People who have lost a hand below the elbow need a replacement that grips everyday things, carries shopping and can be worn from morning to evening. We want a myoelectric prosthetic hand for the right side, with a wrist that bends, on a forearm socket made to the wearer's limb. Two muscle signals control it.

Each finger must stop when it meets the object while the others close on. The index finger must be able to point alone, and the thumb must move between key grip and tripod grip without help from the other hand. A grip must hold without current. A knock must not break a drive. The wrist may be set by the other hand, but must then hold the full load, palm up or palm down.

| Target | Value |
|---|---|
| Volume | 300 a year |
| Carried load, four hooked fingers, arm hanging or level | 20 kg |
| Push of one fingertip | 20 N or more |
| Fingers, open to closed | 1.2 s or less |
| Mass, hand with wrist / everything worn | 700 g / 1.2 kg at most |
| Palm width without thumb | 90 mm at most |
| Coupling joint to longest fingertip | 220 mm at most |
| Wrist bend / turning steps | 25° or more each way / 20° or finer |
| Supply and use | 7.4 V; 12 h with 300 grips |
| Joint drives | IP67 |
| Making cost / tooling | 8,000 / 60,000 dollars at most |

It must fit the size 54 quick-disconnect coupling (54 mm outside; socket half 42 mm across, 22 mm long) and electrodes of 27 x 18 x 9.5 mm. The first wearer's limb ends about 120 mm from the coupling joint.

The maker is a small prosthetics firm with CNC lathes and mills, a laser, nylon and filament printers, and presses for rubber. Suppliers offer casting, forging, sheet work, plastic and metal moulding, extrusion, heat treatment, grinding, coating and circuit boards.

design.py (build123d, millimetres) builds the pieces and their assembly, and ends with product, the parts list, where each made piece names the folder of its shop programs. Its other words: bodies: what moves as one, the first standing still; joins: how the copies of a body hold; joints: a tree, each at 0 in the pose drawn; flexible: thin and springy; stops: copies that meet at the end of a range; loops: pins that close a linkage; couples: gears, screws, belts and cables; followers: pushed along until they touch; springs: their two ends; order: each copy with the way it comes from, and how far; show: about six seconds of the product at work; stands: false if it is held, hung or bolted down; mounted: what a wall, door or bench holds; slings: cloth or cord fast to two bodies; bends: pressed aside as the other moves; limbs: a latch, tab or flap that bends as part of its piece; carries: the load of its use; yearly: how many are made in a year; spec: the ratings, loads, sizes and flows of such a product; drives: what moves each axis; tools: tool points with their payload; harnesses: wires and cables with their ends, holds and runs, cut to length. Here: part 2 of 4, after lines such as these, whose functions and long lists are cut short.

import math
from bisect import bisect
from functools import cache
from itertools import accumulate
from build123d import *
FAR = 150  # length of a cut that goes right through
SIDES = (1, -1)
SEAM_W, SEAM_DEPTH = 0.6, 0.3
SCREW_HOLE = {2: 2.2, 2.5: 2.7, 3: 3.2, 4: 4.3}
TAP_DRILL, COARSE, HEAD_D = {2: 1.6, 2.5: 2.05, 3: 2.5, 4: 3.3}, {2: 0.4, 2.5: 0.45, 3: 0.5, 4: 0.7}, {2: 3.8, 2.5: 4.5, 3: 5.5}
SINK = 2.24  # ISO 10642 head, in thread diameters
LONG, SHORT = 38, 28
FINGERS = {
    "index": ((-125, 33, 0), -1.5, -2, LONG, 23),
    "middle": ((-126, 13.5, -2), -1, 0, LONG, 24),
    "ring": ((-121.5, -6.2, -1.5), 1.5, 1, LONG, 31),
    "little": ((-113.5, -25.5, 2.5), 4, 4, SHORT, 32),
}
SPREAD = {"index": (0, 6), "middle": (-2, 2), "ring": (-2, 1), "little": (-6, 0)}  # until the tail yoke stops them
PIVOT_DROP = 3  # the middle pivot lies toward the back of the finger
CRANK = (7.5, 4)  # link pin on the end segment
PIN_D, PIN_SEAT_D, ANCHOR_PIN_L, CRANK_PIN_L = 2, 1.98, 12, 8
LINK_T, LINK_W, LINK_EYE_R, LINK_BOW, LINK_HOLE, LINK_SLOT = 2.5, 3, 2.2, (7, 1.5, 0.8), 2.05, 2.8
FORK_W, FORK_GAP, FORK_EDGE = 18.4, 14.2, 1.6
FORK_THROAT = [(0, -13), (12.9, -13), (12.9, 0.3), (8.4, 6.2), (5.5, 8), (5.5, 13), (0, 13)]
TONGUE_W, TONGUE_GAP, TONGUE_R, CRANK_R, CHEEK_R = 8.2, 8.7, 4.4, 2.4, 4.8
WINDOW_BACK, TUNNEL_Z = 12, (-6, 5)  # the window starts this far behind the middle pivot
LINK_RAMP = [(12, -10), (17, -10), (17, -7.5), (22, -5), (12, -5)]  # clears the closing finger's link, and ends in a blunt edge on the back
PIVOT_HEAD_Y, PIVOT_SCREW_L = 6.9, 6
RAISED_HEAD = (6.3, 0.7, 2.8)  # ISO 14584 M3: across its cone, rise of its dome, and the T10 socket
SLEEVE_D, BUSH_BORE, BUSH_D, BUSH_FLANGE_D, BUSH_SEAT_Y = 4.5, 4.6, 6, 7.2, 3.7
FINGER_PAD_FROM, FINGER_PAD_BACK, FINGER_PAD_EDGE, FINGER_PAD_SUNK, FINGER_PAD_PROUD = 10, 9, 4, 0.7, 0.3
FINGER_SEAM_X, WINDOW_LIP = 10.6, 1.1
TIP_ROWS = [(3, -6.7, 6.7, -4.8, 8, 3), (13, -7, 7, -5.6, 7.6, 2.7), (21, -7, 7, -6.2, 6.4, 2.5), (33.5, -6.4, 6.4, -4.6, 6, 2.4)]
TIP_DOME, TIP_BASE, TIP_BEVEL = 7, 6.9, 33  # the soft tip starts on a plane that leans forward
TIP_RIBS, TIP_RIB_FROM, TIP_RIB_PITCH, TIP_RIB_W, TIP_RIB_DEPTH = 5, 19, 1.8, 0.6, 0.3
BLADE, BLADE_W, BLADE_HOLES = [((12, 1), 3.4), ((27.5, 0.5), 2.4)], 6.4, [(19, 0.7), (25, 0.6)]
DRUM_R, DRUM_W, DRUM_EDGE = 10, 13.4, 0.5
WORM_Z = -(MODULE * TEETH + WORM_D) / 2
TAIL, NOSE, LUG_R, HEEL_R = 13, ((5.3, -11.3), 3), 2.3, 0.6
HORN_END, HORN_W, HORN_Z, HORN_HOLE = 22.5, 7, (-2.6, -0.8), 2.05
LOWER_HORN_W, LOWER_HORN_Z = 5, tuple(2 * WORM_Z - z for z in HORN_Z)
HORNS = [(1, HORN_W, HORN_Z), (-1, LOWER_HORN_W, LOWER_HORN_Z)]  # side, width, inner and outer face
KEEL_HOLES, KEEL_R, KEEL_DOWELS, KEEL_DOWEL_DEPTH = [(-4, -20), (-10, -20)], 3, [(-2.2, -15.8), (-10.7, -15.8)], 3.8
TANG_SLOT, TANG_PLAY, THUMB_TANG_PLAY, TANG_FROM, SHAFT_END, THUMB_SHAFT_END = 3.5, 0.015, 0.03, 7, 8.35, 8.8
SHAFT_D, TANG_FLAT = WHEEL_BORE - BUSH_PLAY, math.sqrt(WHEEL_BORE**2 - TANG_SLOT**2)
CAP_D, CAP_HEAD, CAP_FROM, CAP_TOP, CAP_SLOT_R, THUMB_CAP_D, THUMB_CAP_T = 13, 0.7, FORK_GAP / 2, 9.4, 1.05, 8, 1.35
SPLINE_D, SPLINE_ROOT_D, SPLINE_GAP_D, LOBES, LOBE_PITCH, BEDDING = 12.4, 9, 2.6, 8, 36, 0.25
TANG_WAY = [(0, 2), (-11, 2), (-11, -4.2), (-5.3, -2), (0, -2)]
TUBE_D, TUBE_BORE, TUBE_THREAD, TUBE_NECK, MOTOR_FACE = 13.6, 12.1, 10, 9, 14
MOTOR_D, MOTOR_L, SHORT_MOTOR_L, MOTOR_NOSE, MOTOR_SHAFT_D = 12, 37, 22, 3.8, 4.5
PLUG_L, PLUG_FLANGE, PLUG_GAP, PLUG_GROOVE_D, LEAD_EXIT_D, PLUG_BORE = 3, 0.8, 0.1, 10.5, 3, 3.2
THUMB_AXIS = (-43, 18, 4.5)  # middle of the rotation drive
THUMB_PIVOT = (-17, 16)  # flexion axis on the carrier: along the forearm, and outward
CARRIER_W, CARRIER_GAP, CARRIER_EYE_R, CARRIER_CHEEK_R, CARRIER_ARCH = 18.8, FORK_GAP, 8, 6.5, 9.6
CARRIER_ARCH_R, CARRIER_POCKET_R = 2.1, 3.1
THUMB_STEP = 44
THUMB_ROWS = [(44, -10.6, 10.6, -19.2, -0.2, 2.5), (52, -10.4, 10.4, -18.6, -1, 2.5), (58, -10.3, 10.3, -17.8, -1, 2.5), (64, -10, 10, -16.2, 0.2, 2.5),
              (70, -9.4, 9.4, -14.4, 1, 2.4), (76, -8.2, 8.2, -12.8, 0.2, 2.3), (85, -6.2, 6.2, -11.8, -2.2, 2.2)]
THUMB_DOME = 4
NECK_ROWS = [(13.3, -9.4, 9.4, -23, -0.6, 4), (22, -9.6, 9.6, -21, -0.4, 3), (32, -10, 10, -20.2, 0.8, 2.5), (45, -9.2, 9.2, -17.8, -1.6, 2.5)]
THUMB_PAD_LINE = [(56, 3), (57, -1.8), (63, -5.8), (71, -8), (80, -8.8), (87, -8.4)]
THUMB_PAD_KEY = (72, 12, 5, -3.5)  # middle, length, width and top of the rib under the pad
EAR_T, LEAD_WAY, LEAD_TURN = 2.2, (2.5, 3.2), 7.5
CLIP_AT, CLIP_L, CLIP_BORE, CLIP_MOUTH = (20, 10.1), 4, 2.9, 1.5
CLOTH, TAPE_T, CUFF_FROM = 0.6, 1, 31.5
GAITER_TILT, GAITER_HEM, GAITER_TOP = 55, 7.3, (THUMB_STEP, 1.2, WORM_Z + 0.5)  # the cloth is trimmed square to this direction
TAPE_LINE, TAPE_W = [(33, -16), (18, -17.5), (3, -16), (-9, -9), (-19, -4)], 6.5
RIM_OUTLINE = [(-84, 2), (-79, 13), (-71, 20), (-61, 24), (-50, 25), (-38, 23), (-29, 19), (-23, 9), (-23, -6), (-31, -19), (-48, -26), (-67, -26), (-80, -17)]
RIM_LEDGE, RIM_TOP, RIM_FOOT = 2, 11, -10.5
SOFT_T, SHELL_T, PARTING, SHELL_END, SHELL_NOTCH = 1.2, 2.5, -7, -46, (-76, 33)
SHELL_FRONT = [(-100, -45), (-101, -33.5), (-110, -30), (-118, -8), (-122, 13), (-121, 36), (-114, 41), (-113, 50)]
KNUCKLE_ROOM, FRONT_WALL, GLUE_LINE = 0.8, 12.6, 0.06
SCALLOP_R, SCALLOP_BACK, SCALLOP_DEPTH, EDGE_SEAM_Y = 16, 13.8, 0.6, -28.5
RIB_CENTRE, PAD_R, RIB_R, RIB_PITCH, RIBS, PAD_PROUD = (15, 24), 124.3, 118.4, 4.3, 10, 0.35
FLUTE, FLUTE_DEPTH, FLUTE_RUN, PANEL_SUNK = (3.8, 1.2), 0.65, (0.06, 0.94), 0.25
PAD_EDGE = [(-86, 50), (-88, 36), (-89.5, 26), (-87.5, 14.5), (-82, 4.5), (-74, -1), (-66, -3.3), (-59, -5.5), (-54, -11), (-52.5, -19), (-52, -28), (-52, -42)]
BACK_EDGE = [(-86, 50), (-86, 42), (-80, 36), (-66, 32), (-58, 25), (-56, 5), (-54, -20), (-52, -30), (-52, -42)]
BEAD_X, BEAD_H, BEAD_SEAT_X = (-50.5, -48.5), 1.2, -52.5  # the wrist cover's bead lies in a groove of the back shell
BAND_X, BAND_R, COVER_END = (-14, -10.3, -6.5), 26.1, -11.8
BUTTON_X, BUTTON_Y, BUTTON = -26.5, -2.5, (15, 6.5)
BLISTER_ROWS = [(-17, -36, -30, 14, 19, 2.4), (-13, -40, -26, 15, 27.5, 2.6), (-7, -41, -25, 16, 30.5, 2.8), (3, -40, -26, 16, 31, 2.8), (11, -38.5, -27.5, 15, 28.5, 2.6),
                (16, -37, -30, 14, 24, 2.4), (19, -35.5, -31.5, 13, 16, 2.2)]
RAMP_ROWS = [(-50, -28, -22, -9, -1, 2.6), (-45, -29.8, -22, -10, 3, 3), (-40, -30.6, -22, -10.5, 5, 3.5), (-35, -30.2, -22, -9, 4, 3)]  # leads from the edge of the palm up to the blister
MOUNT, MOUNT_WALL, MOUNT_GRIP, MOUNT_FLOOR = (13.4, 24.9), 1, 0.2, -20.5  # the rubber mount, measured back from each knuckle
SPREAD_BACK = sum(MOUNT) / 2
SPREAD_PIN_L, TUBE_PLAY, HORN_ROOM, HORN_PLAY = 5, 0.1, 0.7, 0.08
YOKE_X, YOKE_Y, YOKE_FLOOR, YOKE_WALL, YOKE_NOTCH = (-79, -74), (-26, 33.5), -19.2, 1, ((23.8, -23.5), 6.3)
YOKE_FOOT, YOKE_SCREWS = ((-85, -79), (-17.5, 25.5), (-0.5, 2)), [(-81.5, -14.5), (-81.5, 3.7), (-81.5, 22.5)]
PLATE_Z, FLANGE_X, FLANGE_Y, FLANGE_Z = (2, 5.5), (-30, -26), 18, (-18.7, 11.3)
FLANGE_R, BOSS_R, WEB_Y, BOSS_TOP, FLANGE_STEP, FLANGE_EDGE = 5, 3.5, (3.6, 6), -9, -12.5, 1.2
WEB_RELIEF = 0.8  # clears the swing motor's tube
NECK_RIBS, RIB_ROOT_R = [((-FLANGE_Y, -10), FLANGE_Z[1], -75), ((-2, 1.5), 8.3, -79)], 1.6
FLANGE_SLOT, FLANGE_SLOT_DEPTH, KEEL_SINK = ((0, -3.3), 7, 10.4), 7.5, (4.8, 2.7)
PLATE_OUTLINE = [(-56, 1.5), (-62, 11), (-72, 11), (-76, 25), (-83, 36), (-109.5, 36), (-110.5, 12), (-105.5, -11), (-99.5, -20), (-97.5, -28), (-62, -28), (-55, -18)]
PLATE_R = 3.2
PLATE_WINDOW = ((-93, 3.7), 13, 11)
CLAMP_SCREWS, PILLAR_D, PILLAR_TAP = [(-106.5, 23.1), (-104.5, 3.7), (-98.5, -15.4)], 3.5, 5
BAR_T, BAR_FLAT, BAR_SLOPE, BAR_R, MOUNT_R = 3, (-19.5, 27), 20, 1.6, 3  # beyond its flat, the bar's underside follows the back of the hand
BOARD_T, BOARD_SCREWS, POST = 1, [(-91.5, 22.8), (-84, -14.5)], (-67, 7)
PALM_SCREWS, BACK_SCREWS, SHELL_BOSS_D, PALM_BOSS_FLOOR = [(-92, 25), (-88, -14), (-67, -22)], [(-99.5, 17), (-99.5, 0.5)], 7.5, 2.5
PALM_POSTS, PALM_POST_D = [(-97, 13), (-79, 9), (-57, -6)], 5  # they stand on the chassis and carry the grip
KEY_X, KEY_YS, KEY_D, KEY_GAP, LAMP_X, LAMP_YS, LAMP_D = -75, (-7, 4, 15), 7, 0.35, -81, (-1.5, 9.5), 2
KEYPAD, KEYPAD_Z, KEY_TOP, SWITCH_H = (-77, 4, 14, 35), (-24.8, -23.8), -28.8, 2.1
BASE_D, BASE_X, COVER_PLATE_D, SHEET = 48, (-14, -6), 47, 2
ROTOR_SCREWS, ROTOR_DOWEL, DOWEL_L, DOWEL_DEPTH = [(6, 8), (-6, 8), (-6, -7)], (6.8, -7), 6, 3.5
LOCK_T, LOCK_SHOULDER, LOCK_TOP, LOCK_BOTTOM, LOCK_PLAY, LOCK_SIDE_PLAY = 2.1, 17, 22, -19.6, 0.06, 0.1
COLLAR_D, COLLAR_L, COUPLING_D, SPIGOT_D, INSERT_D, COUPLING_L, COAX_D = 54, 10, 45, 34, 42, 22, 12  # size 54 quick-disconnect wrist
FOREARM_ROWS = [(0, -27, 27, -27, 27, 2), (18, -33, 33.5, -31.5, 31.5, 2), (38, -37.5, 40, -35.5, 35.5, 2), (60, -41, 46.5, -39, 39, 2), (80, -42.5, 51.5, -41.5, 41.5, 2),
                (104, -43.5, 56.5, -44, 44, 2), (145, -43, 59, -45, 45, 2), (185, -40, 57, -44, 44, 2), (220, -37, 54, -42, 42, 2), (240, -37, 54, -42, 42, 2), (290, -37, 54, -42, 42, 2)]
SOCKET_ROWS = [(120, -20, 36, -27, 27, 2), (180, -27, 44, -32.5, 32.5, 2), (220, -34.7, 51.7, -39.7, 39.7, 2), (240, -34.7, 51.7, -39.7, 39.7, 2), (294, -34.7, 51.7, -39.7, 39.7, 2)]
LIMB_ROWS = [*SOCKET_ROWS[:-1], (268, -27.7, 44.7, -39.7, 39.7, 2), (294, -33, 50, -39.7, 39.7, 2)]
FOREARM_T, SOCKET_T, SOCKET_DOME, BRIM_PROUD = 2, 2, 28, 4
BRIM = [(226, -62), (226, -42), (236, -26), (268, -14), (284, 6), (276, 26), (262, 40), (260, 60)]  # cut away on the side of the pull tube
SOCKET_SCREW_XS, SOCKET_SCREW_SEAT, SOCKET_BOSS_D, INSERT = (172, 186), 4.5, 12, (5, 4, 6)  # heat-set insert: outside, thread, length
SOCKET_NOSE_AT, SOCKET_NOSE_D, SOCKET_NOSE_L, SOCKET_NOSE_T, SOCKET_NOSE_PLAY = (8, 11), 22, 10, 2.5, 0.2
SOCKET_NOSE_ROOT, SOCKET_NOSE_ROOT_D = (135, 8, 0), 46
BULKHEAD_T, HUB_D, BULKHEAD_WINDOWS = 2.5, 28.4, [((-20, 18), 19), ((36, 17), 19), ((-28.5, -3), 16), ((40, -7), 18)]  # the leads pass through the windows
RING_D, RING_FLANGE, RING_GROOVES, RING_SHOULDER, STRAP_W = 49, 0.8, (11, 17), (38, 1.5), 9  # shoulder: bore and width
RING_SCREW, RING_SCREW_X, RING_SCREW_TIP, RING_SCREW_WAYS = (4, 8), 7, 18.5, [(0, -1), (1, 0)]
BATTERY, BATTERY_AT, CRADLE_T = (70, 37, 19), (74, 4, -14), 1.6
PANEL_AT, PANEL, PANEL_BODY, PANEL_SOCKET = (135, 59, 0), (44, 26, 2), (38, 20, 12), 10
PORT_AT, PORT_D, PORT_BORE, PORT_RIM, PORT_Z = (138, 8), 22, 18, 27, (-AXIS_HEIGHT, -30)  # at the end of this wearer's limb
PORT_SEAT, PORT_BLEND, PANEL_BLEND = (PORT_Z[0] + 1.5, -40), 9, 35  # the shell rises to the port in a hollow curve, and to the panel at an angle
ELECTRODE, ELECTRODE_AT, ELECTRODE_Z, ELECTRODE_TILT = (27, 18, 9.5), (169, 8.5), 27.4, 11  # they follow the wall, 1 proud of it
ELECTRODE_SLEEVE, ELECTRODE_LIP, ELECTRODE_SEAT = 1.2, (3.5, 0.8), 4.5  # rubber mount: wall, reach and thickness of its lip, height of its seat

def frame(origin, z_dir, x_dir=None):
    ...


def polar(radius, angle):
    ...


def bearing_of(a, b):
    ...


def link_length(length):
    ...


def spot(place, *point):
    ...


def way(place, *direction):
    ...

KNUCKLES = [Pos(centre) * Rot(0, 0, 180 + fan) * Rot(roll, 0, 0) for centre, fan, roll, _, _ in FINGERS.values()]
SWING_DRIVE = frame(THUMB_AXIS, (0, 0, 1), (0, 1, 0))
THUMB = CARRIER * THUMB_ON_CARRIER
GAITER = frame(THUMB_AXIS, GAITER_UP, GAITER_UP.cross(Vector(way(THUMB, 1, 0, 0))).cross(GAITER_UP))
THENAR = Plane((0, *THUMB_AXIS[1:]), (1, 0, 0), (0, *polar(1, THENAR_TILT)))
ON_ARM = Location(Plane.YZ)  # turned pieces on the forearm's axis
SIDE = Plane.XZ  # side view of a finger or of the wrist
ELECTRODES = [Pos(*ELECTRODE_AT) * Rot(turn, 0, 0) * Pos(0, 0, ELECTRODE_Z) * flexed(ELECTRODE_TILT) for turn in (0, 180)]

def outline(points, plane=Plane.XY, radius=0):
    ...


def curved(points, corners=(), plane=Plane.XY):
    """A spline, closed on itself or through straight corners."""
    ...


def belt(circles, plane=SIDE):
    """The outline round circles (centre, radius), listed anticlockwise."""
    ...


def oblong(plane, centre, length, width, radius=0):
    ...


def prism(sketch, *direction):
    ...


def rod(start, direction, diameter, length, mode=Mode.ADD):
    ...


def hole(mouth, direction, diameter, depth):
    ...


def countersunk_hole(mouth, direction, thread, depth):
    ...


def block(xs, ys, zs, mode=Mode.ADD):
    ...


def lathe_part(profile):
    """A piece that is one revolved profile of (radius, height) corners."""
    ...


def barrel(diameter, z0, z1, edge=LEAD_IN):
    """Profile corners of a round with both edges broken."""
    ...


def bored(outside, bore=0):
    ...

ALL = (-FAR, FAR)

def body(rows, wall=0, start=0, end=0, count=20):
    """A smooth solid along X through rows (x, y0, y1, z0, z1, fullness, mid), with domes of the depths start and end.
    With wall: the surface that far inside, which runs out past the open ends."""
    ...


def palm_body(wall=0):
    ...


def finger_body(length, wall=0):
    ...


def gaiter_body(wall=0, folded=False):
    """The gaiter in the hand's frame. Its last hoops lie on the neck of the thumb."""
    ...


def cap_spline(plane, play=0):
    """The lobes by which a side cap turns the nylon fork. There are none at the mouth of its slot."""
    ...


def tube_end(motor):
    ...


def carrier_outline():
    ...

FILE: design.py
def tang_way(plane, centre, toward):
    """The open slot into which a shaft's tang slides."""
    return oblong(plane, (centre[0], centre[1] + toward * 4), TANG_SLOT, 8 + TANG_FLAT + TANG_SLOT, TANG_SLOT)


def make_thumb_carrier():
    """Two forks at right angles: one over the rotation drive, one over the thumb's own."""
    half, gap = CARRIER_W / 2, CARRIER_GAP / 2
    with BuildPart() as part:
        extrude(carrier_outline(), half, both=True)
        extrude(oblong(SIDE.offset(-CARRIER_CHEEK_R), (gap - 25, 0), 50, CARRIER_GAP, CARRIER_POCKET_R), -30, mode=Mode.SUBTRACT)
        extrude(oblong(SIDE, (-half - 15, 0), 30, CARRIER_GAP, CARRIER_POCKET_R), 30, both=True, mode=Mode.SUBTRACT)
        extrude(tang_way(Plane.XY, THUMB_PIVOT, 1), half, both=True, mode=Mode.SUBTRACT)
        extrude(tang_way(Plane.ZY, (0, 0), -1), half, both=True, mode=Mode.SUBTRACT)
        for side in SIDES:
            hole((*THUMB_PIVOT, side * THUMB_SHAFT_END), (0, 0, side), THUMB_CAP_D + 0.05, 1)
            hole((side * THUMB_SHAFT_END, 0, 0), (side, 0, 0), THUMB_CAP_D + 0.05, 1)
    return part.part


# ---------------------------------------------------------------- fingers
def finger_window(length, more=0):
    return prism(oblong(Plane.XY, (length, 0), 2 * (WINDOW_BACK + more), TONGUE_GAP + 2 * more, 3 + more), 0, 0, DRUM_R * 2)


def finger_pad_zone(length):
    return prism(oblong(SIDE.offset(-FORK_W), ((FINGER_PAD_FROM + length - FINGER_PAD_BACK) / 2, FINGER_PAD_EDGE + DRUM_R), length - FINGER_PAD_BACK - FINGER_PAD_FROM, 2 * DRUM_R, 2), 0, -2 * FORK_W, 0)


def make_first_segment(length=LONG):
    with BuildPart() as part:
        add(finger_body(length))
        extrude(belt([((-2, -10), 3), ((length + 1.4, -PIVOT_DROP), CHEEK_R), ((length - 16, 3), 6), ((-2, 10), 3)]), FORK_W, both=True, mode=Mode.INTERSECT)
        add(finger_pad_zone(length) - finger_body(length, FINGER_PAD_SUNK), mode=Mode.SUBTRACT)
        with BuildPart(mode=Mode.SUBTRACT):  # seams on the sides
            block((FINGER_SEAM_X, FINGER_SEAM_X + SEAM_W), ALL, (-FINGER_PAD_EDGE - 1, FINGER_PAD_EDGE + 1))
            add(finger_body(length, SEAM_DEPTH), mode=Mode.SUBTRACT)
        with BuildPart(SIDE) as knuckle:
            Cylinder(DRUM_R, FORK_W)
            fillet(knuckle.edges().filter_by(GeomType.CIRCLE), FORK_EDGE)
        # fork over the drum, tunnel for the link, window, and fork for the end segment
        hole((0, -FORK_GAP / 2, 0), (0, 1, 0), 2 * DRUM_R + 0.7, FORK_GAP)
        extrude(outline(FORK_THROAT, SIDE), FORK_GAP / 2, both=True, mode=Mode.SUBTRACT)
        extrude(oblong(Plane.YZ, (0, sum(TUNNEL_Z) / 2), TONGUE_GAP - 1, TUNNEL_Z[1] - TUNNEL_Z[0], 2.8), length, mode=Mode.SUBTRACT)
        extrude(outline(LINK_RAMP, SIDE), LINK_SLOT / 2 + 0.2, both=True, mode=Mode.SUBTRACT)
        add(finger_window(length), mode=Mode.SUBTRACT)
        extrude(outline([(length - 5, -10), (length + 10, -10), (length + 10, 10), (length - 9, 10), (length - 9, 0), (length - 5, -5)], SIDE), TONGUE_GAP / 2, both=True, mode=Mode.SUBTRACT)
        # way in for the shaft's tangs, and seats of the side caps and pivot screws
        extrude(outline(TANG_WAY, SIDE), SHAFT_END + 0.05, both=True, mode=Mode.SUBTRACT)
        extrude(cap_spline(SIDE, BEDDING), FORK_W, both=True, mode=Mode.SUBTRACT)
        with BuildSketch(SIDE):  # the caps' shoulder is left open over the tangs' way
            add(outline(TANG_WAY))
            Circle(CAP_D / 2 + BEDDING, mode=Mode.INTERSECT)
        extrude(amount=FORK_W, both=True, mode=Mode.SUBTRACT)
        for side in SIDES:
            hole((0, side * (CAP_TOP - CAP_HEAD - GLUE_LINE), 0), (0, side, 0), CAP_D + 2 * BEDDING, 2)
            mouth = (length, side * (PIVOT_HEAD_Y + (SINK * 3 - RAISED_HEAD[0]) / 2), -PIVOT_DROP)
            countersunk_hole(mouth, (0, -side, 0), 3, 4)
            hole(mouth, (0, side, 0), SINK * 3, 1)
    return part.part


def make_short_first_segment():
    return make_first_segment(SHORT)


def finger_pad_body(length):
    """The pad before it is hollowed, with a sunk lip round the window."""
    with BuildPart() as part:
        add(finger_body(length, -FINGER_PAD_PROUD))
        add(finger_pad_zone(length) - finger_window(length), mode=Mode.INTERSECT)
        add(finger_window(length, WINDOW_LIP) - finger_body(length), mode=Mode.SUBTRACT)
    return part.part


def make_finger_pad(length=LONG):
    with BuildPart() as part:
        add(finger_pad_body(length))
        add(finger_body(length, FINGER_PAD_SUNK), mode=Mode.SUBTRACT)
    return part.part


def make_short_finger_pad():
    return make_finger_pad(SHORT)


@cache
def end_core():
    """The end segment before it is slotted and bored: a tongue, and the blade that carries the soft tip."""
    with BuildPart() as part:
        extrude(belt([((0, 0), TONGUE_R), ((BLADE[0][0][0] + 1, BLADE[0][0][1]), BLADE[0][1] + 0.3), (CRANK, CRANK_R)]), TONGUE_W / 2, both=True)
        extrude(belt(BLADE), BLADE_W / 2, both=True)
        for x, z in BLADE_HOLES:
            hole((x, -BLADE_W, z), (0, 1, 0), 2.5, 2 * BLADE_W)
    return part.part


def make_end_segment():
    with BuildPart() as part:
        add(end_core())
        extrude(belt([((-4, -2), 6), (CRANK, LINK_EYE_R + 0.35), ((4, 9), 6)]), LINK_SLOT / 2, both=True, mode=Mode.SUBTRACT)
        hole((0, -TONGUE_W, 0), (0, 1, 0), BUSH_D, 2 * TONGUE_W)
        for side in SIDES:
            hole((0, side * BUSH_SEAT_Y, 0), (0, side, 0), BUSH_FLANGE_D + 0.4, 1)
        hole((CRANK[0], -TONGUE_W, CRANK[1]), (0, 1, 0), PIN_SEAT_D - 0.02, 2 * TONGUE_W)
    return part.part


@cache
def tip_body():
    """The outside of a soft tip, with the fine ribs of its pad."""
    lean = polar(1, -TIP_BEVEL)
    with BuildPart() as part:
        add(body(TIP_ROWS, end=TIP_DOME))
        split(bisect_by=Plane((TIP_BASE * lean[0], 0, TIP_BASE * lean[1]), z_dir=(lean[0], 0, lean[1])))
        with BuildPart(mode=Mode.SUBTRACT):
            for x in (TIP_RIB_FROM + k * TIP_RIB_PITCH for k in range(TIP_RIBS)):
                block((x, x + TIP_RIB_W), ALL, (FINGER_PAD_EDGE, FAR))
            add(body(TIP_ROWS, TIP_RIB_DEPTH, end=TIP_DOME), mode=Mode.SUBTRACT)
    return part.part


def make_soft_tip():
    with BuildPart() as part:
        add(tip_body())
        add(end_core(), mode=Mode.SUBTRACT)
    return part.part


def link_outline(length):
    """Cranked, to pass the drum when the finger is closed and the middle pivot when it is straight."""
    span = link_length(length)
    with BuildSketch() as sketch:
        with BuildLine():
            FilletPolyline((0, 0), (LINK_BOW[0], -LINK_BOW[1]), (span - LINK_BOW[0], LINK_BOW[2]), (span, 0), radius=8)
            offset(amount=LINK_W / 2)
        make_face()
        with Locations((0, 0), (span, 0)):
            Circle(LINK_EYE_R)
    return sketch.sketch


def make_link(length=LONG):
    with BuildPart() as part:
        extrude(link_outline(length), LINK_T, dir=(0, 0, 1))
        with Locations((0, 0), (link_length(length), 0)):
            Hole(LINK_HOLE / 2)
    return part.part


def make_short_link():
    return make_link(SHORT)


PIVOT_SLEEVE = barrel(SLEEVE_D, -TONGUE_GAP / 2, TONGUE_GAP / 2, 0.2)
PIVOT_BUSH = [*barrel(BUSH_D + 0.06, LINK_SLOT / 2, 0)[:2], (BUSH_D / 2 + 0.03, BUSH_SEAT_Y), (BUSH_FLANGE_D / 2, BUSH_SEAT_Y), (BUSH_FLANGE_D / 2, TONGUE_W / 2 + 0.1)]


def make_pivot_sleeve():
    return lathe_part(bored(PIVOT_SLEEVE, 3))


def make_pivot_bush():
    return lathe_part(bored(PIVOT_BUSH, BUSH_BORE))


# ---------------------------------------------------------------- thumb
def thumb_pad_outline():
    return curved(THUMB_PAD_LINE, [(THUMB_PAD_LINE[-1][0], THUMB_PAD_LINE[0][1])], SIDE)


@cache
def thumb_pad_zone():
    x, length, width, top = THUMB_PAD_KEY
    with BuildPart() as zone:
        extrude(thumb_pad_outline(), FORK_W, both=True)
        extrude(oblong(Plane.XY.offset(top), (x, 0), length, width, width / 2), -DRUM_R, mode=Mode.SUBTRACT)
    return zone.part


def make_thumb_body():
    depth, lead_y = tube_end(MOTOR_L) + PLUG_FLANGE, TUBE_D / 2 + LEAD_WAY[0]
    lead_plane = Plane.XY.offset(WORM_Z)
    with BuildPart() as part:
        add(body(NECK_ROWS, count=10))
        add(gaiter_body(CLOTH).moved(THUMB.inverse()), mode=Mode.INTERSECT)
        add(body(THUMB_ROWS, end=THUMB_DOME) - thumb_pad_zone())
        with BuildPart(mode=Mode.SUBTRACT):  # seam along the pad
            extrude(Pos(0, 0, -SEAM_W) * thumb_pad_outline(), FORK_W, both=True)
            add(body(THUMB_ROWS, SEAM_W, end=THUMB_DOME), mode=Mode.SUBTRACT)
        # ears on both sides of the drive's keel
        ear = [(KEEL_HOLES[0], KEEL_R + 0.4), ((-TAIL - 4, -16), 2), ((-TAIL - 1, -20), KEEL_R + 0.4)]
        for side in SIDES:
            extrude(belt([((-x, z), r) for (x, z), r in ear[::-1]], SIDE.offset(-side * DRUM_W / 2)), EAR_T, dir=(0, side, 0))
            for x, z in KEEL_HOLES:
                countersunk_hole((-x, side * (DRUM_W / 2 + EAR_T), z), (0, -side, 0), 2.5, EAR_T)
        # room for the motor tube, and the way back for its leads
        hole((0, 0, WORM_Z), (1, 0, 0), TUBE_D + 0.25, depth + 0.3)
        extrude(oblong(lead_plane, ((depth + LEAD_TURN) / 2, (lead_y - LEAD_WAY[0]) / 2), depth + LEAD_TURN, lead_y + LEAD_WAY[0], 5), LEAD_WAY[1] / 2, both=True, mode=Mode.SUBTRACT)
        extrude(oblong(lead_plane, (THUMB_STEP / 2, lead_y), THUMB_STEP, lead_y), LEAD_WAY[1] / 2, both=True, mode=Mode.SUBTRACT)
        with BuildSketch(Plane.YZ.offset(CLIP_AT[0])):  # clip that grips the leads
            with Locations((CLIP_AT[1], WORM_Z)):
                RectangleRounded(CLIP_BORE + 1.4, LEAD_WAY[1] + 1.4, 0.6)
                Circle(CLIP_BORE / 2, mode=Mode.SUBTRACT)
                Rectangle(CLIP_BORE, CLIP_MOUTH, align=(Align.MIN, Align.CENTER), mode=Mode.SUBTRACT)
        extrude(amount=CLIP_L / 2, both=True)
    return part.part


def make_thumb_pad():
    with BuildPart() as part:
        add(body(THUMB_ROWS, end=THUMB_DOME))
        add(thumb_pad_zone(), mode=Mode.INTERSECT)
    return part.part


def in_gaiter_frame(shape):
    return shape.moved(GAITER.inverse())


def make_gaiter():
    reach, _, top = spot(GAITER.inverse() * THUMB, *GAITER_TOP)
    with BuildPart() as part:
        add(in_gaiter_frame(gaiter_body(folded=True)))
        add(in_gaiter_frame(gaiter_body(CLOTH, folded=True)), mode=Mode.SUBTRACT)
        block((-FAR, reach), ALL, (GAITER_HEM, top), Mode.INTERSECT)
    return part.part


@cache
def cuff_zone():
    """The band round the thumb's neck and the seam tape that runs down from it."""
    edges = [[(x + side * TAPE_W / 2 * polar(1, bearing_of(a, b))[1], z - side * TAPE_W / 2 * polar(1, bearing_of(a, b))[0])
              for (x, z), a, b in zip(TAPE_LINE, [TAPE_LINE[0], *TAPE_LINE], [*TAPE_LINE[1:], TAPE_LINE[-1]])] for side in SIDES]
    with BuildPart() as zone:
        with BuildSketch(SIDE.offset(2)):
            with BuildLine():
                for edge in edges:
                    Spline(*edge)
                for k in (0, -1):
                    Line(edges[0][k], edges[1][k])
            make_face()
        extrude(amount=30, dir=(0, -1, 0))
        block((CUFF_FROM, THUMB_STEP), (-20, 20), (-30, 10))
        split(bisect_by=Plane(THUMB.inverse() * GAITER).offset(GAITER_HEM + 4))
    return zone.part


def make_gaiter_cuff():
    with BuildPart() as part:
        add(gaiter_body(-TAPE_T).moved(THUMB.inverse()))
        add(cuff_zone(), mode=Mode.INTERSECT)
        add(gaiter_body().moved(THUMB.inverse()), mode=Mode.SUBTRACT)
    return part.part


@cache
def rim_zone(inset=0):
    """The oval round the foot of the thumb."""
    centre = Vector(sum(x for x, _ in RIM_OUTLINE) / len(RIM_OUTLINE), 0)
    points = [Vector(x, -s) - (Vector(x, -s) - centre).normalized() * inset for x, s in RIM_OUTLINE]
    return prism(curved(points, plane=THENAR.offset(-12)), *(THENAR.z_dir * 50)).split(Plane.XY.offset(RIM_FOOT + inset))


@cache
def rim_body():
    """The rim of the gaiter before it is hollowed: a patch of the palm, and a collar up to the cloth's hem."""
    with BuildPart() as part:
        add(in_gaiter_frame(gaiter_body(-TAPE_T)))
        split(bisect_by=Plane.XY.offset(RIM_TOP), keep=Keep.BOTTOM)
        add(in_gaiter_frame(palm_body(-PAD_PROUD)))
        add(in_gaiter_frame(rim_zone()), mode=Mode.INTERSECT)
    return part.part


@cache
def rim_mouth():
    """Where the cloth leaves the palm at a flat angle, the rim ends square."""
    level = Plane.XY.offset(RIM_TOP + 0.2)
    return prism(section(in_gaiter_frame(Part() + gaiter_body(-0.2)), level, mode=Mode.PRIVATE), 0, 0, RIM_TOP)


def make_gaiter_rim():
    with BuildPart() as part:
        add(rim_body())
        for room in (in_gaiter_frame(palm_body(SOFT_T)), in_gaiter_frame(gaiter_body()), rim_mouth()):
            add(room, mode=Mode.SUBTRACT)
    return part.part


# ---------------------------------------------------------------- shells and soft covers of the palm
def behind_knuckles(back, half=TUBE_D / 2 + 0.5):
    """A stepped line across the palm, so far behind each knuckle, from the thumb's side on."""
    return [spot(k, -back, side * half, WORM_Z)[:2] for k in KNUCKLES for side in (-1, 1)]


def widened(line, more):
    return [(line[0][0], line[0][1] + more), *line[1:-1], (line[-1][0], line[-1][1] - more)]


@cache
def cover_zone():
    """Where the wrist cover lies: behind the pad on the palm side, and behind the hard cover on the back."""
    with BuildPart() as zone:
        for edge, side in ((PAD_EDGE, 1), (BACK_EDGE, -1)):
            extrude(curved(edge, [(0, edge[-1][1]), (0, edge[0][1])], Plane.XY.offset(PARTING)), 45, dir=(0, 0, side))
    return zone.part


@cache
def pad_zone():
    with BuildPart() as zone:
        extrude(curved(PAD_EDGE, [(-FAR, PAD_EDGE[-1][1]), (-FAR, PAD_EDGE[0][1])], Plane.XY.offset(PARTING)), 40, dir=(0, 0, 1))
        rod((*RIB_CENTRE, -FAR), (0, 0, 1), 2 * PAD_R, 2 * FAR, Mode.INTERSECT)
    return zone.part


def palm_room():
    line = widened(behind_knuckles(FRONT_WALL), 15)
    return palm_body(SHELL_T) & prism(outline([*line, (0, line[-1][1]), (0, line[0][1])], Plane.XY.offset(-FAR / 2)), 0, 0, FAR)

def shell_blank(side):
    """One half of the palm, cut back round the knuckles so that the fingers can close and spread."""
    reach = DRUM_R + KNUCKLE_ROOM
    with BuildPart() as part:
        extrude(outline([*SHELL_FRONT, (SHELL_END, SHELL_FRONT[-1][1]), (SHELL_END, SHELL_FRONT[0][1])], Plane.XY.offset(PARTING)), 40, dir=(0, 0, side))
        for knuckle, (inward, outward) in zip(KNUCKLES, SPREAD.values()):
            edges = lambda x: [(x, -side * (TUBE_D / 2 + 0.4) - (SPREAD_BACK + x) * math.radians(angle)) for side, angle in zip(SIDES, (outward, inward))]
            sway, floor, heel = [y for _, y in edges(0)], WORM_Z - TUBE_D / 2 - 0.6, LOWER_HORN_Z[1] - HEEL_R - 0.5
            slack = reach + FORK_W / 2 * math.radians(max(outward, -inward)) / 2
            with BuildPart(mode=Mode.PRIVATE) as pocket:
                extrude(outline([(-HORN_END, heel), (2 - TAIL, heel), (-2, floor), (30, floor), (30, 3), (-HORN_END, 3)], SIDE), FORK_W, both=True)
                extrude(outline(edges(-TAIL - 1.2) + edges(30)[::-1]), FAR, both=True, mode=Mode.INTERSECT)
                extrude(oblong(SIDE.offset(-sway[1] - 3), (20 - slack, 20 - slack), 40, 40, slack * (side < 0)), sway[1] - sway[0] + 6)
            add(pocket.part.moved(knuckle), mode=Mode.SUBTRACT)
        for y, z in (YOKE_EYES[0][1:], YOKE_EYES[-1][::2]):  # room for the tail yoke's ends
            extrude(oblong(Plane.YZ.offset(sum(YOKE_X) / 2), (y, z - 2 * side), 2 * YOKE_R + 0.3, 2 * YOKE_R + 4.3, FAR), 3, both=True, mode=Mode.SUBTRACT)
        add(palm_body(), mode=Mode.INTERSECT)
    return part.part


def make_palm_shell():
    seat = PLATE_Z[1] + PALM_BOSS_FLOOR
    with BuildPart() as part:
        add(shell_blank(1))
        with BuildPart(mode=Mode.SUBTRACT):  # bed of the pad and the wrist cover, with a seam before the pad
            rod((*RIB_CENTRE, -FAR / 2), (0, 0, 1), 2 * (PAD_R + SEAM_W), FAR)
            add(palm_body(SOFT_T + GLUE_LINE), mode=Mode.SUBTRACT)
        with BuildPart(mode=Mode.SUBTRACT):  # the room inside, less the screw bosses and the posts
            add(palm_room())
            for points, diameter in ((PALM_SCREWS, SHELL_BOSS_D), (PALM_POSTS, PALM_POST_D)):
                for x, y in points:
                    hole((x, y, PLATE_Z[1]), (0, 0, 1), diameter, 30)
        with BuildPart(mode=Mode.SUBTRACT):  # scallops behind the knuckles
            with BuildSketch(), Locations(*(spot(knuckle, SCALLOP_R - SCALLOP_BACK, 0, 0)[:2] for knuckle in KNUCKLES)):
                Circle(SCALLOP_R)
            extrude(amount=20)
            block((-FAR, -95), (EDGE_SEAM_Y - SEAM_W, EDGE_SEAM_Y), (0, 20))  # and the seam on the little finger's edge
            add(palm_body(SCALLOP_DEPTH), mode=Mode.SUBTRACT)
        hole((*SPREAD_PINS[0][:2], PLATE_Z[1] + 0.1), (0, 0, -1), HORN_W + 1.6, 2)  # room for the chassis' corner
        hole(spot(KNUCKLES[3], -FRONT_WALL, -FORK_GAP / 2, 3), (0, 0, -1), 6, 20)  # and for the little finger's leaning housing
        add(rim_zone(RIM_LEDGE), mode=Mode.SUBTRACT)
        add(gaiter_body(-TAPE_T), mode=Mode.SUBTRACT)
        block((SHELL_NOTCH[0], 0), (SHELL_NOTCH[1], FAR), ALL, Mode.SUBTRACT)
        for x, y in PALM_SCREWS:
            hole((x, y, 0), (0, 0, 1), SCREW_HOLE[2.5] + 0.2, 30)
            hole((x, y, seat), (0, 0, 1), 5.1, 30)
    return part.solids().sort_by(SortBy.VOLUME)[-1]


@cache
def cover_bead(more=0):
    """The ridge inside the wrist cover's back, which takes its pull when the wrist bends."""
    with BuildPart() as part:
        block((BEAD_X[0] - more, BEAD_X[1] + more), ALL, (-FAR, RIM_FOOT - 2 + more))
        add(palm_body(SOFT_T / 2), mode=Mode.INTERSECT)
        add(palm_body(SOFT_T + BEAD_H + more), mode=Mode.SUBTRACT)
    return part.part


BACK_SEATS = (MOUNT_FLOOR - 5.6, MOUNT_FLOOR - 7)  # tops of the countersunk heads in the back


def make_back_shell():
    bosses = [(*point, MOUNT_FLOOR - BAR_T) for point in BACK_SCREWS] + [(*POST, MOUNT_FLOOR)]
    with BuildPart() as part:
        add(shell_blank(-1))
        with BuildPart(mode=Mode.SUBTRACT):  # bed of the wrist cover
            extrude(curved(BACK_EDGE, [(0, BACK_EDGE[-1][1]), (0, BACK_EDGE[0][1])]), 45, both=True)
            add(palm_body(SOFT_T), mode=Mode.SUBTRACT)
        with BuildPart(mode=Mode.SUBTRACT):  # the room inside, less the screw bosses and the keypad's seat
            add(palm_room())
            with BuildPart(mode=Mode.SUBTRACT):  # thicker under the bead's groove
                block((BEAD_SEAT_X, 0), ALL, ALL)
                add(palm_body(SHELL_T + BEAD_H), mode=Mode.SUBTRACT)
            add(bar_blank(BEDDING))
            for boss in bosses:
                hole(boss, (0, 0, -1), 5.5, 20)
            extrude(oblong(Plane.XY.offset(KEYPAD_Z[0]), KEYPAD[:2], KEYPAD[2] + 1, KEYPAD[3] + 1, 3), -10, mode=Mode.SUBTRACT)
            extrude(oblong(Plane.XY.offset(KEYPAD_Z[0]), KEYPAD[:2], KEYPAD[2] + 0.5, KEYPAD[3] + 0.5, 3), 5)
        with BuildPart(mode=Mode.SUBTRACT):  # sunk field of the button panel
            extrude(oblong(Plane.XY.offset(MOUNT_FLOOR), KEYPAD[:2], KEYPAD[2] + 2, KEYPAD[3] + 2, 6), -20)
            add(palm_body(PANEL_SUNK), mode=Mode.SUBTRACT)
        with BuildPart(mode=Mode.SUBTRACT):  # seam behind the knuckles
            rod((*RIB_CENTRE, 0), (0, 0, -1), 2 * (PAD_R + SEAM_W), 40)
            hole((*RIB_CENTRE, 0), (0, 0, -1), 2 * PAD_R, 40)
            add(palm_body(SEAM_DEPTH), mode=Mode.SUBTRACT)
        add(rim_zone(-0.5), mode=Mode.SUBTRACT)
        add(cover_bead(GLUE_LINE), mode=Mode.SUBTRACT)
        for x, y, _ in bosses:
            seat = (x, y, BACK_SEATS[(x, y) == POST])
            countersunk_hole(seat, (0, 0, 1), 2, 10)
            hole(seat, (0, 0, -1), SINK * 2, 5)
        for x, ys, diameter in ((KEY_X, KEY_YS, KEY_D + 0.6), (LAMP_X, LAMP_YS, LAMP_D + 0.2)):
            for y in ys:
                hole((x, y, MOUNT_FLOOR), (0, 0, -1), diameter, 20)
    return part.part


def flute(radius):
    """A round groove across the palm, which runs out at both edges."""
    skin = palm_body(-PAD_PROUD).faces().filter_by(GeomType.BSPLINE).sort_by(lambda face: face.position_at(0.5, 0.5).Z)[-1]
    ring = Face.extrude(Edge.make_circle(radius, Plane((*RIB_CENTRE, -FAR / 2))), (0, 0, FAR))
    line, (width, height), sections = (skin & ring).edges()[0], FLUTE, []
    depths = [-0.3, FLUTE_DEPTH * 0.6, *[FLUTE_DEPTH] * 15, FLUTE_DEPTH * 0.6, -0.3]
    for k, depth in enumerate(depths):
        along = FLUTE_RUN[0] + (FLUTE_RUN[1] - FLUTE_RUN[0]) * k / (len(depths) - 1)
        out = skin.normal_at(line @ along)
        floor, across = line @ along - out * depth, out.cross(line % along) * width / 2
        rim = [floor + out * height + across * side for side in SIDES]
        sections.append(Wire([Edge.make_bezier(rim[0], floor - out * height, rim[1]), Edge.make_line(*rim[::-1])]))
    return Solid.make_loft(sections)


@cache
def pad_body():
    """The ribbed outside of the palm pad, before it is hollowed."""
    with BuildPart() as part:
        add(palm_body(-PAD_PROUD))
        add(pad_zone(), mode=Mode.INTERSECT)
        add([flute(RIB_R - k * RIB_PITCH) for k in range(RIBS)], mode=Mode.SUBTRACT)
    return part.part


def make_palm_pad():
    with BuildPart() as part:
        add(pad_body())
        add(palm_body(SOFT_T), mode=Mode.SUBTRACT)
    return part.part


@cache
def blister(wall=0):
    """The swelling over the release button, on the little finger's edge."""
    return body(BLISTER_ROWS, wall, count=12).moved(frame((0, 0, 0), (0, 1, 0), (0, 0, 1))).mirror(SIDE)


@cache
def cover_body():
    """The outside of the wrist cover, with the ring round the lock button."""
    with BuildPart() as part:
        add(palm_body())
        add(blister())
        add(body(RAMP_ROWS, count=8))
        block((COVER_END, 0), ALL, ALL, Mode.SUBTRACT)
        with BuildPart():
            with BuildSketch(Plane.XY.offset(LOCK_TOP)):
                with Locations((BUTTON_X, BUTTON_Y)):
                    SlotOverall(*BUTTON, rotation=90)
                    SlotOverall(BUTTON[0] - 2, BUTTON[1] - 2, rotation=90, mode=Mode.SUBTRACT)
            extrude(amount=10)
            add(palm_body(-0.6), mode=Mode.INTERSECT)
        add(cover_zone() - rim_zone(), mode=Mode.INTERSECT)
    return part.part


def make_wrist_cover():
    with BuildPart() as part:
        add(cover_body())
        add(palm_body(SOFT_T), mode=Mode.SUBTRACT)
        add(blister(SOFT_T), mode=Mode.SUBTRACT)
        add(cover_bead())
    return part.part


BAND_OUTSIDE = [(BAND_R, BAND_X[0]), (BAND_R, BAND_X[1]), (BASE_D / 2 + SOFT_T, BAND_X[1]), (BASE_D / 2 + SOFT_T, BAND_X[2])]
BAND_INSIDE = [(BASE_D / 2 + SOFT_T, BAND_X[0]), (BASE_D / 2 + SOFT_T, COVER_END), (BASE_D / 2, COVER_END), (BASE_D / 2, BAND_X[2])]


def make_wrist_band():
    """The end of the wrist cover is bonded between it and the wrist base, on which the collar squeezes it."""
    return lathe_part(BAND_OUTSIDE + BAND_INSIDE[::-1])


COLLAR = [(COLLAR_D / 2 - 0.8, -COLLAR_L), (COLLAR_D / 2 - 0.2, -COLLAR_L + 0.6), (COLLAR_D / 2, -0.7), (COLLAR_D / 2 - 0.4, -0.3)]
COLLAR_BORE = [(BASE_D / 2 + SOFT_T + 0.2, -COLLAR_L), (BASE_D / 2 + SOFT_T - 0.2, -COLLAR_L + 1), (BASE_D / 2 + SOFT_T - 0.2, BASE_X[1]), (COUPLING_D / 2, BASE_X[1]), (COUPLING_D / 2, -0.3)]


def make_collar():
    return lathe_part(COLLAR + COLLAR_BORE[::-1])


# ---------------------------------------------------------------- forearm
def brim_cut(shift=0):
    points = [(x + shift, z) for x, z in BRIM]
    return prism(curved(points, [(320, points[-1][1]), (320, points[0][1])], SIDE.offset(FAR / 2)), 0, FAR, 0)


STRAP_X = BATTERY_AT[0] + BATTERY[0] / 2
STRAP_SCREWS = [(BATTERY_AT[1] + side * (BATTERY[1] / 2 + 4), BATTERY_AT[2]) for side in SIDES]
SOCKET_BOSSES = [((x, y - side * 0.3, 0), (0, side, 0)) for x in SOCKET_SCREW_XS for y, side in zip(SOCKET_ROWS[-1][2:0:-1], SIDES)]  # their faces just pass the shell's neck


def port_boss():
    top, foot = (PORT_RIM / 2 + 0.5, 0), (PORT_RIM / 2 + PORT_BLEND, PORT_BLEND)
    with BuildPart() as part:
        with BuildSketch(SIDE):
            with BuildLine():
                Polyline(top, (0, 0), (0, foot[1]), foot)
                SagittaArc(top, foot, 1)
            make_face()
        revolve(axis=Axis.Z)
    return part.part


def make_forearm_shell():
    (x, y, z), (length, width, height) = BATTERY_AT, BATTERY
    cradle = Plane.YZ.offset(STRAP_X)
    panel = SIDE.offset(-PANEL_AT[1])
    with BuildPart() as part:
        add(body(FOREARM_ROWS, count=26))
        extrude(oblong(panel, PANEL_AT[::2], PANEL[0] + 1, PANEL[1] + 1, 4.5), 6, taper=-PANEL_BLEND)
        add(Pos(*PORT_AT, PORT_SEAT[0]) * port_boss())
        with BuildPart(mode=Mode.SUBTRACT):  # the room inside, less ring seat, battery cradle, bulkhead, panel seat and bosses
            add(body(FOREARM_ROWS, FOREARM_T, count=26))
            hole((-1, 0, 0), (1, 0, 0), RING_D + 2 * FOREARM_T + 0.5, COUPLING_L + 1)
            extrude(oblong(cradle, (y, z), width + 2 * CRADLE_T + 0.4, height + 2 * CRADLE_T + 0.4, 6), -length - CRADLE_T, mode=Mode.SUBTRACT)
            for side, screw in zip(SIDES, STRAP_SCREWS):
                block((x - length / 2, STRAP_X), (y + side * 10, y + side * (10 + CRADLE_T)), (-FAR, z), Mode.SUBTRACT)
                hole((STRAP_X, *screw), (-1, 0, 0), 7, 12)
            with BuildPart(mode=Mode.SUBTRACT):
                block((STRAP_X - BULKHEAD_T, STRAP_X), ALL, ALL)
                rod((STRAP_X, *SOCKET_NOSE_AT), (-1, 0, 0), HUB_D, SOCKET_NOSE_L)
                for centre, diameter in BULKHEAD_WINDOWS:
                    hole((STRAP_X, *centre), (-1, 0, 0), diameter, BULKHEAD_T)
            extrude(oblong(panel, PANEL_AT[::2], PANEL[0] + 2, PANEL[1] + 2, 5), 5, mode=Mode.SUBTRACT)
            hole((*PORT_AT, PORT_SEAT[1]), (0, 0, -1), PORT_RIM + 2, 10)
            for face, out in SOCKET_BOSSES:
                hole(face, out, SOCKET_BOSS_D, 10)
        extrude(oblong(panel, PANEL_AT[::2], PANEL[0] + 1, PANEL[1] + 1, 4.5), -4, mode=Mode.SUBTRACT)
        extrude(oblong(panel, PANEL_AT[::2], PANEL_BODY[0] + 0.3, PANEL_BODY[1] + 0.3, 2), 10, mode=Mode.SUBTRACT)
        extrude(oblong(cradle, (y, z), width + 0.4, height + 0.4, 4.5), -length, mode=Mode.SUBTRACT)
        extrude(oblong(cradle, (y, z), width - 10, height - 6, 4), -length - 2 * CRADLE_T, mode=Mode.SUBTRACT)
        for screw in STRAP_SCREWS:
            hole((STRAP_X, *screw), (-1, 0, 0), 2.3, 10)
        hole((STRAP_X, *SOCKET_NOSE_AT), (-1, 0, 0), SOCKET_NOSE_D + 2 * SOCKET_NOSE_PLAY, SOCKET_NOSE_L)
        hole((-1, 0, 0), (1, 0, 0), RING_D + 0.2, COUPLING_L + 2)
        for y, z in RING_SCREW_WAYS:
            hole((RING_SCREW_X, 0, 0), (0, y, z), RING_SCREW[0] + 0.2, RING_D)
        block((-1, RING_FLANGE), ALL, ALL, Mode.SUBTRACT)
        hole((*PORT_AT, PORT_Z[1]), (0, 0, -1), PORT_D, 30)
        for face, out in SOCKET_BOSSES:
            seat = Vector(face) + Vector(out) * SOCKET_SCREW_SEAT
            countersunk_hole(seat, -Vector(out), INSERT[1], SOCKET_SCREW_SEAT)
            hole(seat, out, INSERT[1] * SINK, SOCKET_SCREW_SEAT)
        add(brim_cut(), mode=Mode.SUBTRACT)
    return part.part


def round_electrode(more, level=0):
    return oblong(Plane.XY.offset(level), (0, 0), ELECTRODE[0] + 2 * more, ELECTRODE[1] + 2 * more, 3 + more)


def socket_nose(wall=0):
    """The cone on the socket's end, and the spigot that it carries into the shell's bulkhead."""
    with BuildPart() as part:
        for centre, diameter in ((SOCKET_NOSE_ROOT, SOCKET_NOSE_ROOT_D), ((STRAP_X + 1, *SOCKET_NOSE_AT), SOCKET_NOSE_D)):
            with BuildSketch(Plane(Pos(centre) * ON_ARM)):
                Circle(diameter / 2 - wall)
        loft()
        extrude(part.faces().sort_by(Axis.X)[0], SOCKET_NOSE_L + 2)
        if not wall:
            chamfer(part.edges().sort_by(Axis.X)[0], 1)
    return part.part


def make_inner_socket():
    with BuildPart() as part:
        add(socket_nose() - socket_nose(SOCKET_NOSE_T))
        add(body(SOCKET_ROWS, start=SOCKET_DOME, count=26))
        for place in ELECTRODES:
            extrude(place * round_electrode(ELECTRODE_LIP[0], ELECTRODE_SEAT), -2 * ELECTRODE_SEAT)
        rod((*PORT_AT, PORT_Z[1] - 5), (0, 0, 1), PORT_D + 2 * SOCKET_T, 30)  # seat of the pull tube
        for face, out in SOCKET_BOSSES:
            rod(face, -Vector(out), SOCKET_BOSS_D, 14)
            hole(face, -Vector(out), INSERT[0], INSERT[2] + 1)
        add(body(LIMB_ROWS, SOCKET_T, start=SOCKET_DOME, count=26), mode=Mode.SUBTRACT)
        for place in ELECTRODES:
            extrude(place * round_electrode(ELECTRODE_SLEEVE + 0.3), ELECTRODE[2], both=True, mode=Mode.SUBTRACT)
        hole((*PORT_AT, 0), (0, 0, -1), PORT_D - 0.3, FAR)
        add(brim_cut(BRIM_PROUD), mode=Mode.SUBTRACT)
    return part.part


def make_electrode_mount():
    """Grips the electrode, which is slid in it to set its depth; its lip gives with the muscle."""
    with BuildPart() as part:
        extrude(round_electrode(ELECTRODE_SLEEVE, ELECTRODE_SEAT), 1 - ELECTRODE_SEAT)
        extrude(round_electrode(ELECTRODE_LIP[0], ELECTRODE_SEAT), ELECTRODE_LIP[1])
        extrude(round_electrode(-0.15), ELECTRODE[2], mode=Mode.SUBTRACT)
    return part.part


# The sock that draws the limb in is pulled out through it. Its barb snaps behind the outer shell
PULL_TUBE = [(PORT_RIM / 2 - 0.6, PORT_Z[0]), (PORT_RIM / 2, PORT_Z[0] + 0.6), (PORT_RIM / 2, PORT_SEAT[0]), (PORT_D / 2 + 0.25, PORT_SEAT[0]), (PORT_D / 2 + 0.25, PORT_SEAT[1]),
             (PORT_D / 2 + 0.75, PORT_SEAT[1]), (PORT_D / 2 + 0.25, PORT_SEAT[1] + 2), (PORT_D / 2 + 0.1, PORT_Z[1] - 0.8), (PORT_D / 2 - 0.5, PORT_Z[1])]
PULL_TUBE_BORE = [(PORT_BORE / 2 + 0.2, PORT_Z[0]), (PORT_BORE / 2, PORT_Z[1])]


def make_pull_tube():
    return lathe_part(PULL_TUBE + PULL_TUBE_BORE[::-1])


def make_battery_strap():
    with BuildPart() as part:
        extrude(oblong(Plane.XY, BATTERY_AT[1:], math.dist(*STRAP_SCREWS) + STRAP_W, STRAP_W, STRAP_W), SHEET)
        with Locations(*STRAP_SCREWS):
            Hole(SCREW_HOLE[3] / 2)
    return part.part


# ---------------------------------------------------------------- chassis, mount and board
BOSS_X = THUMB_AXIS[0] + DRUM_W / 2
SPREAD_AXES = [spot(k, -SPREAD_BACK, 0, WORM_Z) for k in KNUCKLES]
SPREAD_PINS = [spot(k, -SPREAD_BACK, 0, sum(HORN_Z) / 2) for k in KNUCKLES]
# Each pin starts at its horn's inner face, and leans with its finger
UPPER_PINS, LOWER_PINS = ([k * frame((-SPREAD_BACK, 0, faces[0] + side * 0.05), (0, 0, side)) for k in KNUCKLES] for side, _, faces in HORNS)


def horn_pad(knuckle, side, width, faces):
    """The middle of the level pad that a horn's nearer edge bears on."""
    edge = max(side * spot(knuckle, 0, y, faces[1])[2] for y in (-width / 2, width / 2))
    return *spot(knuckle, -SPREAD_BACK, 0, sum(faces) / 2)[:2], side * round(edge + HORN_PLAY, 1)


HORN_PADS = [horn_pad(k, *HORNS[0]) for k in KNUCKLES[:3]]  # the little finger's is the plate
BAR_PADS = [horn_pad(k, *HORNS[1]) for k in KNUCKLES]
KEEL_SCREWS, KEEL_PINS = ([spot(SWING_DRIVE, x, 0, z)[1:] for x, z in holes] for holes in (KEEL_HOLES, KEEL_DOWELS))
PILLAR_L = PLATE_Z[0] - MOUNT_FLOOR
PILLAR = barrel(PILLAR_D, 0, PILLAR_L, 0.2)


def plate_outline():
    with BuildSketch() as sketch:
        add(outline([(FLANGE_X[1], -FLANGE_Y), (FLANGE_X[1], FLANGE_Y), (FLANGE_X[0], FLANGE_Y), (FLANGE_X[0], WEB_Y[1]), (BOSS_X, WEB_Y[1]), (BOSS_X, PLATE_OUTLINE[0][1]), *PLATE_OUTLINE]))
        fillet([v for v in sketch.vertices() if v.X < BOSS_X - 1 or math.dist((v.X, v.Y), (BOSS_X, PLATE_OUTLINE[0][1])) < 0.1 or math.dist((v.X, v.Y), (FLANGE_X[0], WEB_Y[1])) < 0.1], PLATE_R)
    return sketch.sketch


def heel_outline():
    """Flange, web and the boss for the thumb's drive, seen from the palm."""
    with BuildSketch() as sketch:
        add(outline([(FLANGE_X[1], -FLANGE_Y), (FLANGE_X[1], FLANGE_Y), (BOSS_X, FLANGE_Y), (BOSS_X, WEB_Y[1]), (BOSS_X + WEB_RELIEF, WEB_Y[0]), (FLANGE_X[0], WEB_Y[0]), (FLANGE_X[0], -FLANGE_Y)]))
        fillet(sketch.vertices().sort_by_distance((FLANGE_X[0], WEB_Y[0]))[0], PLATE_R)
    return sketch.sketch


def flange_outline():
    """Stepped beside the boss, where the lock's rear tab passes."""
    corners = {(FLANGE_Y, FLANGE_Z[0]): BOSS_R, (FLANGE_Y, FLANGE_Z[1]): FLANGE_R, (-FLANGE_Y, FLANGE_Z[1]): 0, (-FLANGE_Y, FLANGE_STEP): 2, (WEB_Y[0], FLANGE_STEP): PLATE_R, (WEB_Y[0], FLANGE_Z[0]): 1}
    with BuildSketch(Plane.YZ) as sketch:
        add(outline(list(corners)))
        for corner, radius in corners.items():
            if radius:
                fillet(sketch.vertices().sort_by_distance(corner)[0], radius)
    return sketch.sketch


def rib_outline(rib):
    (y0, y1), top, end = rib
    with BuildSketch(Plane.XY.offset(top)) as sketch:
        add(oblong(Plane.XY, (sum(FLANGE_X) / 2, 0), FLANGE_X[1] - FLANGE_X[0], 2 * FLANGE_Y))
        add(oblong(Plane.XY, (end / 2, (y0 + y1) / 2), -end, y1 - y0, y1 - y0))
        split(bisect_by=Plane.YZ.offset(FLANGE_X[1]), keep=Keep.BOTTOM)
        fillet([v for v in sketch.vertices() if abs(v.X - FLANGE_X[0]) < 0.01 and abs(v.Y) < FLANGE_Y - 1], RIB_ROOT_R)
    return sketch.sketch


def lead_slot(x, slot, inset=0):
    centre, width, height = slot
    return oblong(Plane.YZ.offset(x), centre, width - 2 * inset, height - 2 * inset, width)


def make_chassis():
    with BuildPart() as part:
        extrude(Pos(0, 0, FLANGE_Z[0]) * heel_outline(), BOSS_TOP - FLANGE_Z[0])
        extrude(Pos(0, 0, BOSS_TOP) * (heel_outline() & plate_outline()), PLATE_Z[0] - BOSS_TOP)
        block(FLANGE_X, (-FLANGE_Y, FLANGE_Y), FLANGE_Z)
        chamfer(part.edges().filter_by(Axis.Y).group_by(Axis.X)[-1].sort_by(Axis.Z)[0], FLANGE_EDGE)
        for rib in NECK_RIBS:
            extrude(rib_outline(rib), rib[1] - PLATE_Z[0], dir=(0, 0, -1))
        extrude(flange_outline(), FAR, dir=(-1, 0, 0), mode=Mode.INTERSECT)
        extrude(Pos(0, 0, PLATE_Z[0]) * plate_outline(), PLATE_Z[1] - PLATE_Z[0])
        for x, y, z in HORN_PADS:
            rod((x, y, z), (0, 0, 1), HORN_W, PLATE_Z[0] - z)
        for pin in UPPER_PINS:
            hole(pin.position, way(pin, 0, 0, 1), PIN_SEAT_D, 12)
        extrude(oblong(Plane.XY, *PLATE_WINDOW, PLATE_R), 10, mode=Mode.SUBTRACT)
        extrude(lead_slot(FLANGE_X[1], FLANGE_SLOT), -FLANGE_SLOT_DEPTH, mode=Mode.SUBTRACT)
        for y, z in ROTOR_SCREWS:
            hole((FLANGE_X[1], y, z), (-1, 0, 0), SCREW_HOLE[2.5], 5)
        for dowel in (ROTOR_DOWEL, *KEEL_PINS):
            hole((FLANGE_X[1], *dowel), (-1, 0, 0), PIN_SEAT_D, 11)
        for y, z in KEEL_SCREWS:
            hole((FLANGE_X[1], y, z), (-1, 0, 0), SCREW_HOLE[2.5], 11)
            hole((FLANGE_X[1], y, z), (-1, 0, 0), *KEEL_SINK)
        for x, y in (*CLAMP_SCREWS, POST):
            countersunk_hole((x, y, PLATE_Z[1]), (0, 0, -1), 2, 4)
        hole((*POST, PLATE_Z[0]), (0, 0, 1), PILLAR_D + 0.1, BOARD_T)
        for points, size in ((PALM_SCREWS, 2.5), (YOKE_SCREWS, 2)):
            for x, y in points:
                hole((x, y, PLATE_Z[1]), (0, 0, -1), size, PLATE_Z[1] - PLATE_Z[0])
    return part.part


def yoke_eye(axis, fan, ends):
    """Between which y, and at what height, a tube's tail slides as its finger spreads."""
    ys = [axis[1] + (face - axis[0]) * math.tan(math.radians(fan - angle)) for face in YOKE_X for angle in ends]
    return min(ys) - TUBE_PLAY / 2, max(ys) + TUBE_PLAY / 2, axis[2]


YOKE_EYES = [yoke_eye(axis, fan, ends) for axis, (_, fan, *_), ends in zip(SPREAD_AXES, FINGERS.values(), SPREAD.values())]
YOKE_R = TUBE_D / 2 + TUBE_PLAY + YOKE_WALL


def yoke_outline():
    """All four eyes are closed: their ends are the fingers' side stops."""
    with BuildSketch(Plane.YZ.offset(YOKE_X[0])) as sketch:
        corners = [((y - side * MOUNT_R, z), MOUNT_R) for z in (PLATE_Z[0] - MOUNT_R, YOKE_FLOOR + MOUNT_R) for y, side in zip(YOKE_Y[::-1], SIDES)]
        add(belt([(YOKE_EYES[0][1:], YOKE_R), *corners[:2], (YOKE_EYES[-1][::2], YOKE_R), *corners[:1:-1]], Plane.XY))
        for low, high, z in YOKE_EYES:
            with Locations(((low + high) / 2, z)):
                SlotCenterToCenter(high - low, TUBE_D + 2 * TUBE_PLAY, mode=Mode.SUBTRACT)
        with Locations(YOKE_NOTCH[0]):  # clears the board's converter
            Circle(YOKE_NOTCH[1], mode=Mode.SUBTRACT)
    return sketch.sketch


def make_tail_yoke():
    with BuildPart() as part:
        extrude(yoke_outline(), YOKE_X[1] - YOKE_X[0])
        block(*YOKE_FOOT)
        for x, y in YOKE_SCREWS:
            hole((x, y, PLATE_Z[0]), (0, 0, -1), SCREW_HOLE[2], 3)
    return part.part


def make_pillar():
    with BuildPart() as part:
        revolve(outline(bored(PILLAR), SIDE), Axis.Z)
        for z, side in ((0, 1), (PILLAR_L, -1)):
            hole((0, 0, z), (0, 0, side), 2, PILLAR_TAP)
            hole((0, 0, z), (0, 0, side), TAP_DRILL[2], PILLAR_TAP + 1)
    return part.part


@cache
def mount_block():
    index, little = [(SPREAD_AXES[k][1:], TUBE_D / 2 + MOUNT_WALL) for k in (0, -1)]
    tops = [((y, PLATE_Z[0] - 2), 2) for y in (index[0][0] - 1, little[0][0] + 1)]
    with BuildPart() as part:
        extrude(belt([index, *tops, little, *(((y, MOUNT_FLOOR + MOUNT_R), MOUNT_R) for y in BAR_FLAT)], Plane.YZ), -FAR)
        extrude(outline([*widened(behind_knuckles(MOUNT[0]), 5), *widened(behind_knuckles(MOUNT[1], TUBE_D / 2 + MOUNT_WALL), 5)[::-1]]), FAR, both=True, mode=Mode.INTERSECT)
        for side, horns in zip(SIDES, (SPREAD_PINS, BAR_PADS)):  # notches for the horns and their pads
            for (x, y, _), (*_, z) in zip(horns, SPREAD_AXES):
                block((x - HORN_W - HORN_ROOM, x + HORN_W / 2 + HORN_ROOM / 2), (y - HORN_W / 2 - HORN_ROOM, y + HORN_W / 2 + HORN_ROOM), (z + 2 * side, FAR * side), Mode.SUBTRACT)
    return part.part


def make_drive_mount():
    with BuildPart() as part:
        add(mount_block())
        for x, y, z in SPREAD_AXES:  # the bores are parallel, and press the fanned drives together
            hole((x - SPREAD_BACK, y, z), (1, 0, 0), TUBE_D - MOUNT_GRIP, 2 * SPREAD_BACK)
        for x, y in CLAMP_SCREWS:
            hole((x, y, MOUNT_FLOOR), (0, 0, 1), PILLAR_D, PILLAR_L)
    return part.part
